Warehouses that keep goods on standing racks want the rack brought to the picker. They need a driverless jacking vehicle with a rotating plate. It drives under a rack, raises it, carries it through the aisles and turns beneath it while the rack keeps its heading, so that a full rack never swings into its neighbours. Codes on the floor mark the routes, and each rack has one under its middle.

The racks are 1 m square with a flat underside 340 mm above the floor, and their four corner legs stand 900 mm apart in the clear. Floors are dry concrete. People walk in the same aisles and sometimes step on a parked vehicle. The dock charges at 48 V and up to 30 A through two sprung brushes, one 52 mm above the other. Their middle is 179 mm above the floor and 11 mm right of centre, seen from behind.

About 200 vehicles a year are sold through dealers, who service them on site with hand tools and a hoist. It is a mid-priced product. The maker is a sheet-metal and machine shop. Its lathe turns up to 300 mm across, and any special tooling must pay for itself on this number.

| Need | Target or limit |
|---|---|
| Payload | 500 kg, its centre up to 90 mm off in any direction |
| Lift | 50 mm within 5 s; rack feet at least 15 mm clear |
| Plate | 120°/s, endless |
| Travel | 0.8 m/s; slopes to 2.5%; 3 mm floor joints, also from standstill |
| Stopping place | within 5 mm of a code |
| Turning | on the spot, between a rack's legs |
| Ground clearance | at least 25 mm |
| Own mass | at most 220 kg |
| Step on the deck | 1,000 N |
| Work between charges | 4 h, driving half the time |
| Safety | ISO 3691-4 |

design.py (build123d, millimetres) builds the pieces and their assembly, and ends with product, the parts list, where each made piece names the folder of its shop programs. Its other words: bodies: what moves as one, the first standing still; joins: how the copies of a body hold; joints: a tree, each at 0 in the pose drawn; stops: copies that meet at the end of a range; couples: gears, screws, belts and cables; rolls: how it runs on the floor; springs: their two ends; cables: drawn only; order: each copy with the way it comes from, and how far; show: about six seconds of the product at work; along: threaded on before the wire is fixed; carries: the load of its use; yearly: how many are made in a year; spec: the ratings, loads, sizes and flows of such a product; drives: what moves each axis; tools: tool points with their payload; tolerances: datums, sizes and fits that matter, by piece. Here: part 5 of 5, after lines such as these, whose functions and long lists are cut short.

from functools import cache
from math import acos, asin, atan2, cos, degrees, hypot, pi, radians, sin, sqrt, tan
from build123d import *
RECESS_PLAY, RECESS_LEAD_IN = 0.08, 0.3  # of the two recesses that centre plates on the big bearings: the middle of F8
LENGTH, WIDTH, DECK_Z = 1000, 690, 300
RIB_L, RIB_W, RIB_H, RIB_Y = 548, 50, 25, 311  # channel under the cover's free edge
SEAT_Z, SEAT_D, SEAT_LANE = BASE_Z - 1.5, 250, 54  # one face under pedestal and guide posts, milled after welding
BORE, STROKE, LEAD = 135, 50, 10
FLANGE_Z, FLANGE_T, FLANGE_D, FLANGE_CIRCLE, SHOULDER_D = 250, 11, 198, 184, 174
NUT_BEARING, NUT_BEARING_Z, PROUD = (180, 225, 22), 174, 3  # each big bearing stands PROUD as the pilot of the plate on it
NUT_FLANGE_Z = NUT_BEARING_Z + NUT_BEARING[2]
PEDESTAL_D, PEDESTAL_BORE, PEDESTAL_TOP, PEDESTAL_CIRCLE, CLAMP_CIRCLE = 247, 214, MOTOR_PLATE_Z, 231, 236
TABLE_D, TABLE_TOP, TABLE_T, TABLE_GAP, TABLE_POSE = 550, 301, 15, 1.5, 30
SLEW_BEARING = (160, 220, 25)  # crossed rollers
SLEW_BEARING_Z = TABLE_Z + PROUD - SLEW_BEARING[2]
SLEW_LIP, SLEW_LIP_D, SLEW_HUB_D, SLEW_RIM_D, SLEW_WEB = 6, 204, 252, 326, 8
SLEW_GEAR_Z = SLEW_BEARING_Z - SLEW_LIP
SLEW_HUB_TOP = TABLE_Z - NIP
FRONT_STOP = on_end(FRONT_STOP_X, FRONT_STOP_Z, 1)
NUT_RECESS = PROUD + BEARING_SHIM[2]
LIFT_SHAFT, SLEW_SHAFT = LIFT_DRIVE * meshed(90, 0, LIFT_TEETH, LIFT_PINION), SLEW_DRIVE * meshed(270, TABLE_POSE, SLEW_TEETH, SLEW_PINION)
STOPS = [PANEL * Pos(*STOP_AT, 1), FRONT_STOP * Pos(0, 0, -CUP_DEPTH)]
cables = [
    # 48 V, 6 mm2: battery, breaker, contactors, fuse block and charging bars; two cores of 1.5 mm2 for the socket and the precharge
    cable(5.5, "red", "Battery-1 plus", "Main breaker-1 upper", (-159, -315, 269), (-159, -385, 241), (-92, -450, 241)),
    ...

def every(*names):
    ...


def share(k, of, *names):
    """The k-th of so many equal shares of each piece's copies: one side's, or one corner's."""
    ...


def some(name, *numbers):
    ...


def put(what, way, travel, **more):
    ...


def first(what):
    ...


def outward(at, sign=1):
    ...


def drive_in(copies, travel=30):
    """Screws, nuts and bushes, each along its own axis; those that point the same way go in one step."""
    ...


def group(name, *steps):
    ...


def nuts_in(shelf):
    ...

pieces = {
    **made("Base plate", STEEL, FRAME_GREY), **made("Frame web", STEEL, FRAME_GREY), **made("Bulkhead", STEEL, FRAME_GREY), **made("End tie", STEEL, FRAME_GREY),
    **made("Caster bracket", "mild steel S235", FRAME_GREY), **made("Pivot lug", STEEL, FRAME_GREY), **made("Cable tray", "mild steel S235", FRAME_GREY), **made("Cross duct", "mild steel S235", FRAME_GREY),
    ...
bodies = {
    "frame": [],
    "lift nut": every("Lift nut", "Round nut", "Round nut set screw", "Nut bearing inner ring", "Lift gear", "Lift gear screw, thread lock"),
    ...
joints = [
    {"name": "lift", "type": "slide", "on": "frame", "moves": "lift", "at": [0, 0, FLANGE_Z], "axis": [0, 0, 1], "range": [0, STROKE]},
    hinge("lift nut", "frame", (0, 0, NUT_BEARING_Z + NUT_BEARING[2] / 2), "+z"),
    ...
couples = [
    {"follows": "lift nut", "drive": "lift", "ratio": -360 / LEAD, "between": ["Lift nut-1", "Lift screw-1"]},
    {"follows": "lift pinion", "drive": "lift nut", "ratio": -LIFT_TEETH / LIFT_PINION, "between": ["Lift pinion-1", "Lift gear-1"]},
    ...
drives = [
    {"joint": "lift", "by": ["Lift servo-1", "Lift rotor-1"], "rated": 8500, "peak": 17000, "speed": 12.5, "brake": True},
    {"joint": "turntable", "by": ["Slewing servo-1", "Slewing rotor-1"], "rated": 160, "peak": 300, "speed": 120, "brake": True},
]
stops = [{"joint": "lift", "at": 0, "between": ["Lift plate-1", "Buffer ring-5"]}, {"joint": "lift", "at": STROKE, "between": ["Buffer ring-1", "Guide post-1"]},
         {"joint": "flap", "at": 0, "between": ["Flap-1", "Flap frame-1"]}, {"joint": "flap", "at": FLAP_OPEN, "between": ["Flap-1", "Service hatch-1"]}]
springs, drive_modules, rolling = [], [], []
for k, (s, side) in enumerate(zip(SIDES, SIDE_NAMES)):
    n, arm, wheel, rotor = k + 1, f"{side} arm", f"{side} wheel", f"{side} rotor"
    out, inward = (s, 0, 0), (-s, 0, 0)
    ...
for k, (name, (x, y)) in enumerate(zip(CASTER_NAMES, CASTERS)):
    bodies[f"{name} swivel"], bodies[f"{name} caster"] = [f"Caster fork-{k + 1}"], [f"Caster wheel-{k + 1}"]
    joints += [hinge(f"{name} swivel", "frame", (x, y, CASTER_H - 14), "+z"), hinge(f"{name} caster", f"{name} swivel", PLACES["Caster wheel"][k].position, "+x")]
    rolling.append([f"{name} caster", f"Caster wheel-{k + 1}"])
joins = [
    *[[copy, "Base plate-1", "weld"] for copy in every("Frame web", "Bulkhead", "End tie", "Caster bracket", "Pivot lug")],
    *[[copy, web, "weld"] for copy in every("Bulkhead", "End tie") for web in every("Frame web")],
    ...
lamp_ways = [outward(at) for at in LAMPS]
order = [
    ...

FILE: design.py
    group("limit switches", first("Switch bracket-1"), put("Limit switch", "-y", 50), put(some("Sensor nut", 1, 2), "+y", 30), put(some("Sensor nut", 3, 4), "-y", 40)),
    put("@limit switches", "+z", 140), *drive_in("Switch bracket screw, thread lock"),
    put("Gyroscope", "+z", 210), put("Sounder", "+z", 210), *drive_in("Floor screw"),
    group("readers", first("Reader bracket-1"), put("Code reader-1", "+z", 30), put("Code reader-2", "-z", 110), *drive_in("Reader screw", 100)),
    put("@readers", "+z", 220), *drive_in("Reader bracket screw, thread lock", 220),
    # the guides, whose screws are tightened once the jack has run in them; then the jack, built on the bench
    *[step for k in range(4) for step in (
        group(f"guide {k + 1}", first(f"Guide post-{k + 1}"), put(f"Guide bush-{k + 1}", "+z", 70), put(f"Guide shaft-{k + 1}", "+z", 130), put(f"Buffer ring-{k + 1}", "-z", 100),
              put(f"Stop washer-{k + 1}", "-z", 100), put(f"Stop screw, thread lock-{k + 1}", "-z", 110), put(f"Buffer ring-{k + 5}", "+z", 20)),
        put(f"@guide {k + 1}", "+z", 220))], *drive_in("Guide post screw"),
    group("nut", first("Lift nut-1"), put(every("Nut bearing inner ring", "Nut bearing outer ring"), "-z", 50), put("Round nut", "-z", 30), *drive_in("Round nut set screw")),
    group("carriage", first("Lift screw-1"), *drive_in("Grease nipple", 20), put("Lift plate", "-z", 170), *drive_in("Lift plate screw, thread lock", 170)),
    group("jack", first("Pedestal-1"), put("Pedestal dowel", "-z", 25), put("@nut", "+z", 60), put("Bearing shim", "+z", 50), put("Motor plate", "+z", 50), *drive_in("Motor plate screw", 60),
          put(every("Lift reducer", "Lift reducer shaft", "Lift sun gear"), "-z", 170), *drive_in("Lift reducer screw", 50), put(every("Lift servo", "Lift rotor"), "+y", 60), *drive_in("Lift servo screw", 135), *drive_in(["Clamp screw-3"], 60),
          put("Lift gear", "+z", 30), *drive_in("Lift gear screw, thread lock", 40), put("Lift key", tuple(Plane(LIFT_SHAFT).x_dir), 12, path=[list(Plane(LIFT_SHAFT).x_dir * 3.7), [0, 0, 50]]), put("Lift pinion", "+z", 50),
          put("End washer-1", "+z", 20), *drive_in("Lift pinion screw, thread lock"),
          put("@carriage", "+z", 150, lead=LEAD, at=[0, 0, 0]), {"put": ["Stop ring-1"], "in_place": "opened"}, put("Switch flag", "+y", 100), *drive_in("Flag screw, thread lock", 200),
          put(every("Slewing reducer", "Slewing reducer shaft", "Slewing sun gear"), "-z", 240), *drive_in("Slewing reducer screw", 70),
          put(every("Slewing servo", "Slewing rotor"), "-z", 130), *drive_in("Slewing servo screw", 130), *drive_in(["Clamp screw-4"], 60), put("Zero sensor", "+z", 90), *drive_in(["Sensor nut-5"], 210)),
    put("@jack", "+z", 260), *drive_in("Pedestal screw"), *drive_in("Guide shaft screw, thread lock", 70),
    put("Slewing key", tuple(Plane(SLEW_SHAFT).x_dir), 12, path=[list(Plane(SLEW_SHAFT).x_dir * 3.7), [0, 0, 60]]), put("Slewing pinion", "+z", 60), put("End washer-2", "+z", 30), *drive_in("Slewing pinion screw, thread lock", 40),
    group("slewing ring", first("Slewing gear-1"), put(every("Slewing bearing inner ring", "Slewing bearing outer ring"), "+z", 30)),
    put("@slewing ring", "+z", 50), put("Centre ring", "+z", 20), *drive_in("Centre ring set screw", 20),
    # drives and suspension
    *drive_modules, put("Spring rod", "+z", 270), *drive_in("Spring rod screw, thread lock"), put("Suspension spring", "+z", 210), put("Spring cup", "+z", 130), *drive_in("Spring locknut", 110),
    # electrics
    put("Battery tray", "+z", 270, path=[[0, 0, 60], [0, -2, 0], [0, 0, 210]]), *drive_in("Battery tray screw, thread lock", 270), put(every("Main breaker", "Charging socket", "Brake release switch"), "-y", 90), *drive_in("Breaker screw", 90),
    put("Shelf post", "+z", 200),
    group("power", first("Power shelf-1"), put(nuts_in("Power shelf"), "-z", 10)), group("drivers", first("Driver shelf-1"), put(nuts_in("Driver shelf"), "-z", 10)),
    group("control", first("Electrical plate-1"), put(nuts_in("Electrical plate"), "-z", 10), put("Board standoff", "-z", 20)),
    put("@power", "+z", 140), put("@drivers", "+z", 140), put("@control", "+z", 140), *drive_in("Shelf screw, thread lock", 140),
    put(every("Deck post", "Corner post"), "+z", 270), *drive_in("Deck post screw", 30), put("Deck frame", "+z", 30), *drive_in("Deck frame screw, thread lock"),
    put(every("Servo driver", "Contactor", "Precharge relay", "Fuse block", "Controller", "Safety controller", "Speed monitor", "Converter"), "+z", 140),
    *drive_in("Unit screw, thread lock", 140),
    put("IO board", "+z", 140), *drive_in("Board screw, thread lock", 140),
    group("scanner", first("Scanner bracket-1"), put("Laser scanner", "+z", 20), *drive_in("Scanner screw, thread lock", 50)), put("@scanner", "+y", 110), *drive_in("Scanner bracket screw, thread lock", 80),
    # the shell, welded and painted, then fitted out and wired
    *[group(f"bar {k + 1}", first(f"Contact bar-{k + 1}"), *drive_in(share(k, 2, "Contact screw"), 40), *drive_in(share(k, 4, "Conical washer")), *drive_in(share(k, 2, "Bar nut"))) for k in range(2)],
    group("crown", first("Shell crown-1"), put("Socket bracket", "-z", 30)),
    group("shell", first("Shell wall-1"), put("Rear panel", "+y", 40), put("Charging pocket", "+y", 40), put("Slot roof", "-y", 90), put("Slot floor", "-z", 120),
          *[put(f"Lamp bracket-{k + 1}", "+z", 90) for k in range(4)], put("@crown", "+z", 80), put("Edge carrier", "-z", 50), *drive_in("Rail nut", 10), *drive_in("Socket nut", 10),
          *[step for k, way in enumerate(lamp_ways) for step in (put(share(k, 4, "Lamp standoff"), way, 40), put(f"Lamp lens-{k + 1}", way, 40), put(f"Lamp board-{k + 1}", tuple(-v for v in way), 160))], *drive_in("Lamp screw, thread lock", 160),
          *drive_in("Clinch nut"), put("Contact block", "-y", 60), put("@bar 1", "-y", 80), put("@bar 2", "-y", 80), put("Contact backing", "+y", 30),
          *drive_in("Backing washer"), *drive_in(share(1, 2, "Conical washer")), *drive_in(share(0, 2, "Contact nut")), *drive_in("Cable lug"), *drive_in(share(1, 2, "Contact nut")),
          put("Stop legend", "-y", 30), put("Stop well", outward(FRONT_STOP), 40), *[put(share(k, 2, "Emergency stop button", "Stop mushroom"), outward(at), 80) for k, at in enumerate(STOPS)],
          put(every("Start button", "Start cap"), "-y", 70), put("Antenna", "-y", 50), *drive_in("Ultrasonic sensor"), *drive_in("Panel nut", 50), *drive_in(["Sensor nut-6"]),
          put("Shell socket", "-y", 40), *drive_in("Socket screw, nylon patch")),
    put("@shell", "+z", 290), *drive_in("Shell screw, thread lock"), put("Shell plug", "-y", 65, path=[[0, -65, 0], [0, 0, 70]]),
    group("hatch", first("Service hatch-1"), put(every("Flap frame", "Flap"), "-y", 20), *drive_in("Flap screw, nylon patch")), put("@hatch", "-y", 40), *drive_in("Hatch screw, thread lock", 40),
    *[step for k, way in enumerate(("-y", "+y")) for step in (put(f"Bumper rail-{k + 1}", way, 230), *drive_in(share(k, 2, "Rail screw, thread lock")), *drive_in([f"Grommet-{k + 1}"], 10),
                                                                 {"put": [f"Safety edge-{k + 1}"], "in_place": "opened"})],  # its lips are sprung over the rail
    put(share(0, 2, "Edge cap"), "+y", 20), put(share(1, 2, "Edge cap"), "-y", 20),
    group("table", first("Turntable-1"), put("Turntable skirt", "-z", 20), *drive_in("Skirt screw, thread lock", 20)), put("@table", "+z", 70), *drive_in("Turntable screw, thread lock", 35),
    put("Load pad", "+z", 15), put("Pad facing", "+z", 15), *drive_in("Pad screw, thread lock"),
    # the battery goes in last, and comes out again with only the cover and the strap off
    put("Battery", "+z", 270), group("strap", first("Battery strap-1"), put("Strap nut", "-z", 10), put("Strap pad", "-z", 130)), put("@strap", "+z", 140), *drive_in("Strap screw, thread lock", 140),
    group("cover", first("Deck cover-1"), put("Cover rib", "-z", 10)), put("@cover", "+z", 50), *drive_in("Cover screw, thread lock"),
]

# Each bearing's seat, the recesses that it centres, and the faces that set the room for its outer ring
RECESS_FIT = [-0.03, 0.04]  # F8 on the bearing's size: 0.05 to 0.15 of play
tolerances = {name: {"general": "ISO 2768-mK", "datums": [face, seat], "features": [{"at": seat, "size": fit, "ra": 0.8}] * bool(fit) + [{"at": at, "place": 0.05} for at in faces]} for name, face, seat, fit, faces in (
    ("Pedestal", [0, PEDESTAL_CIRCLE / 2 + 6, 0], [0, NUT_BEARING[1] / 2, PEDESTAL_TOP - SEAT_Z - 10], "H7", [[0, CLAMP_CIRCLE / 2, PEDESTAL_TOP - SEAT_Z], [0, PEDESTAL_BORE / 2 + 3, NUT_BEARING_Z - SEAT_Z]]),
    ("Motor plate", [CLAMP_CIRCLE / 2, 0, 0], [(NUT_BEARING[1] + RECESS_PLAY) / 2, 0, PROUD / 2], RECESS_FIT, [[NUT_BEARING[1] / 2 - 3, 0, NUT_RECESS]]),
    ("Lift nut", [0, NUT_BEARING[0] / 2 + 3, NUT_FLANGE_Z], [0, NUT_BEARING[0] / 2, NUT_FLANGE_Z - 10], "js7", []),
    ("Lift screw", [0, SHOULDER_D / 2 - 3, SLEW_BEARING_Z], [0, SLEW_BEARING[0] / 2, SLEW_BEARING_Z + 10], "h7", []),
    ("Slewing gear", [0, SLEW_LIP_D / 2 + 3, SLEW_LIP], [0, SLEW_BEARING[1] / 2, SLEW_LIP + 10], [-0.033, 0.013], [[0, SLEW_HUB_D / 2 - 2, SLEW_HUB_TOP - SLEW_GEAR_Z]]),  # K7, as this outer ring turns
    ("Turntable", [0, SLEW_HUB_D / 2 - 2, 0], [0, (SLEW_BEARING[1] + RECESS_PLAY) / 2, PROUD / 2], RECESS_FIT, [[0, SLEW_BEARING[1] / 2 - 3, PROUD]]))}

product = {
    "name": "Jacking AGV with rotating plate, 500 kg (mobile robot)",
    "yearly": 200,
    "pieces": pieces,
    "bodies": bodies,
    "joins": joins,
    "joints": joints,
    "couples": couples,
    "stops": stops,
    "springs": springs,
    "drives": drives,
    # The payload is taken off centre, as an unevenly filled rack stands.
    "tools": [{"on": "Turntable-1", "at": [108, 0, TABLE_TOP], "payload_kg": 500}],
    "rolls": {"along": [0, 1, 0], "wheels": rolling},
    "carries": [{"on": every("Pad facing"), "newtons": 4905}],
    "tolerances": tolerances,
    "cables": cables,
    "order": order,
    "show": [{"move": {"roll": 500}, "seconds": 1.5}, {"move": {"lift": STROKE}, "seconds": 1.5}, {"move": {"turntable": 180}, "seconds": 1.5},
             {"move": {"roll": 0}, "seconds": 1.5}, {"move": {"lift": 0}, "seconds": 1.5}],
    "spec": {"size": [LENGTH, WIDTH, None], "grams": 195000, "volts": 48,
             "loads": [{"on": "Deck cover-1", "newtons": 1000, "way": [0, 0, -1], "at": [0, RIB_Y + RIB_W / 2, DECK_Z]}]},  # somebody steps on the deck
}
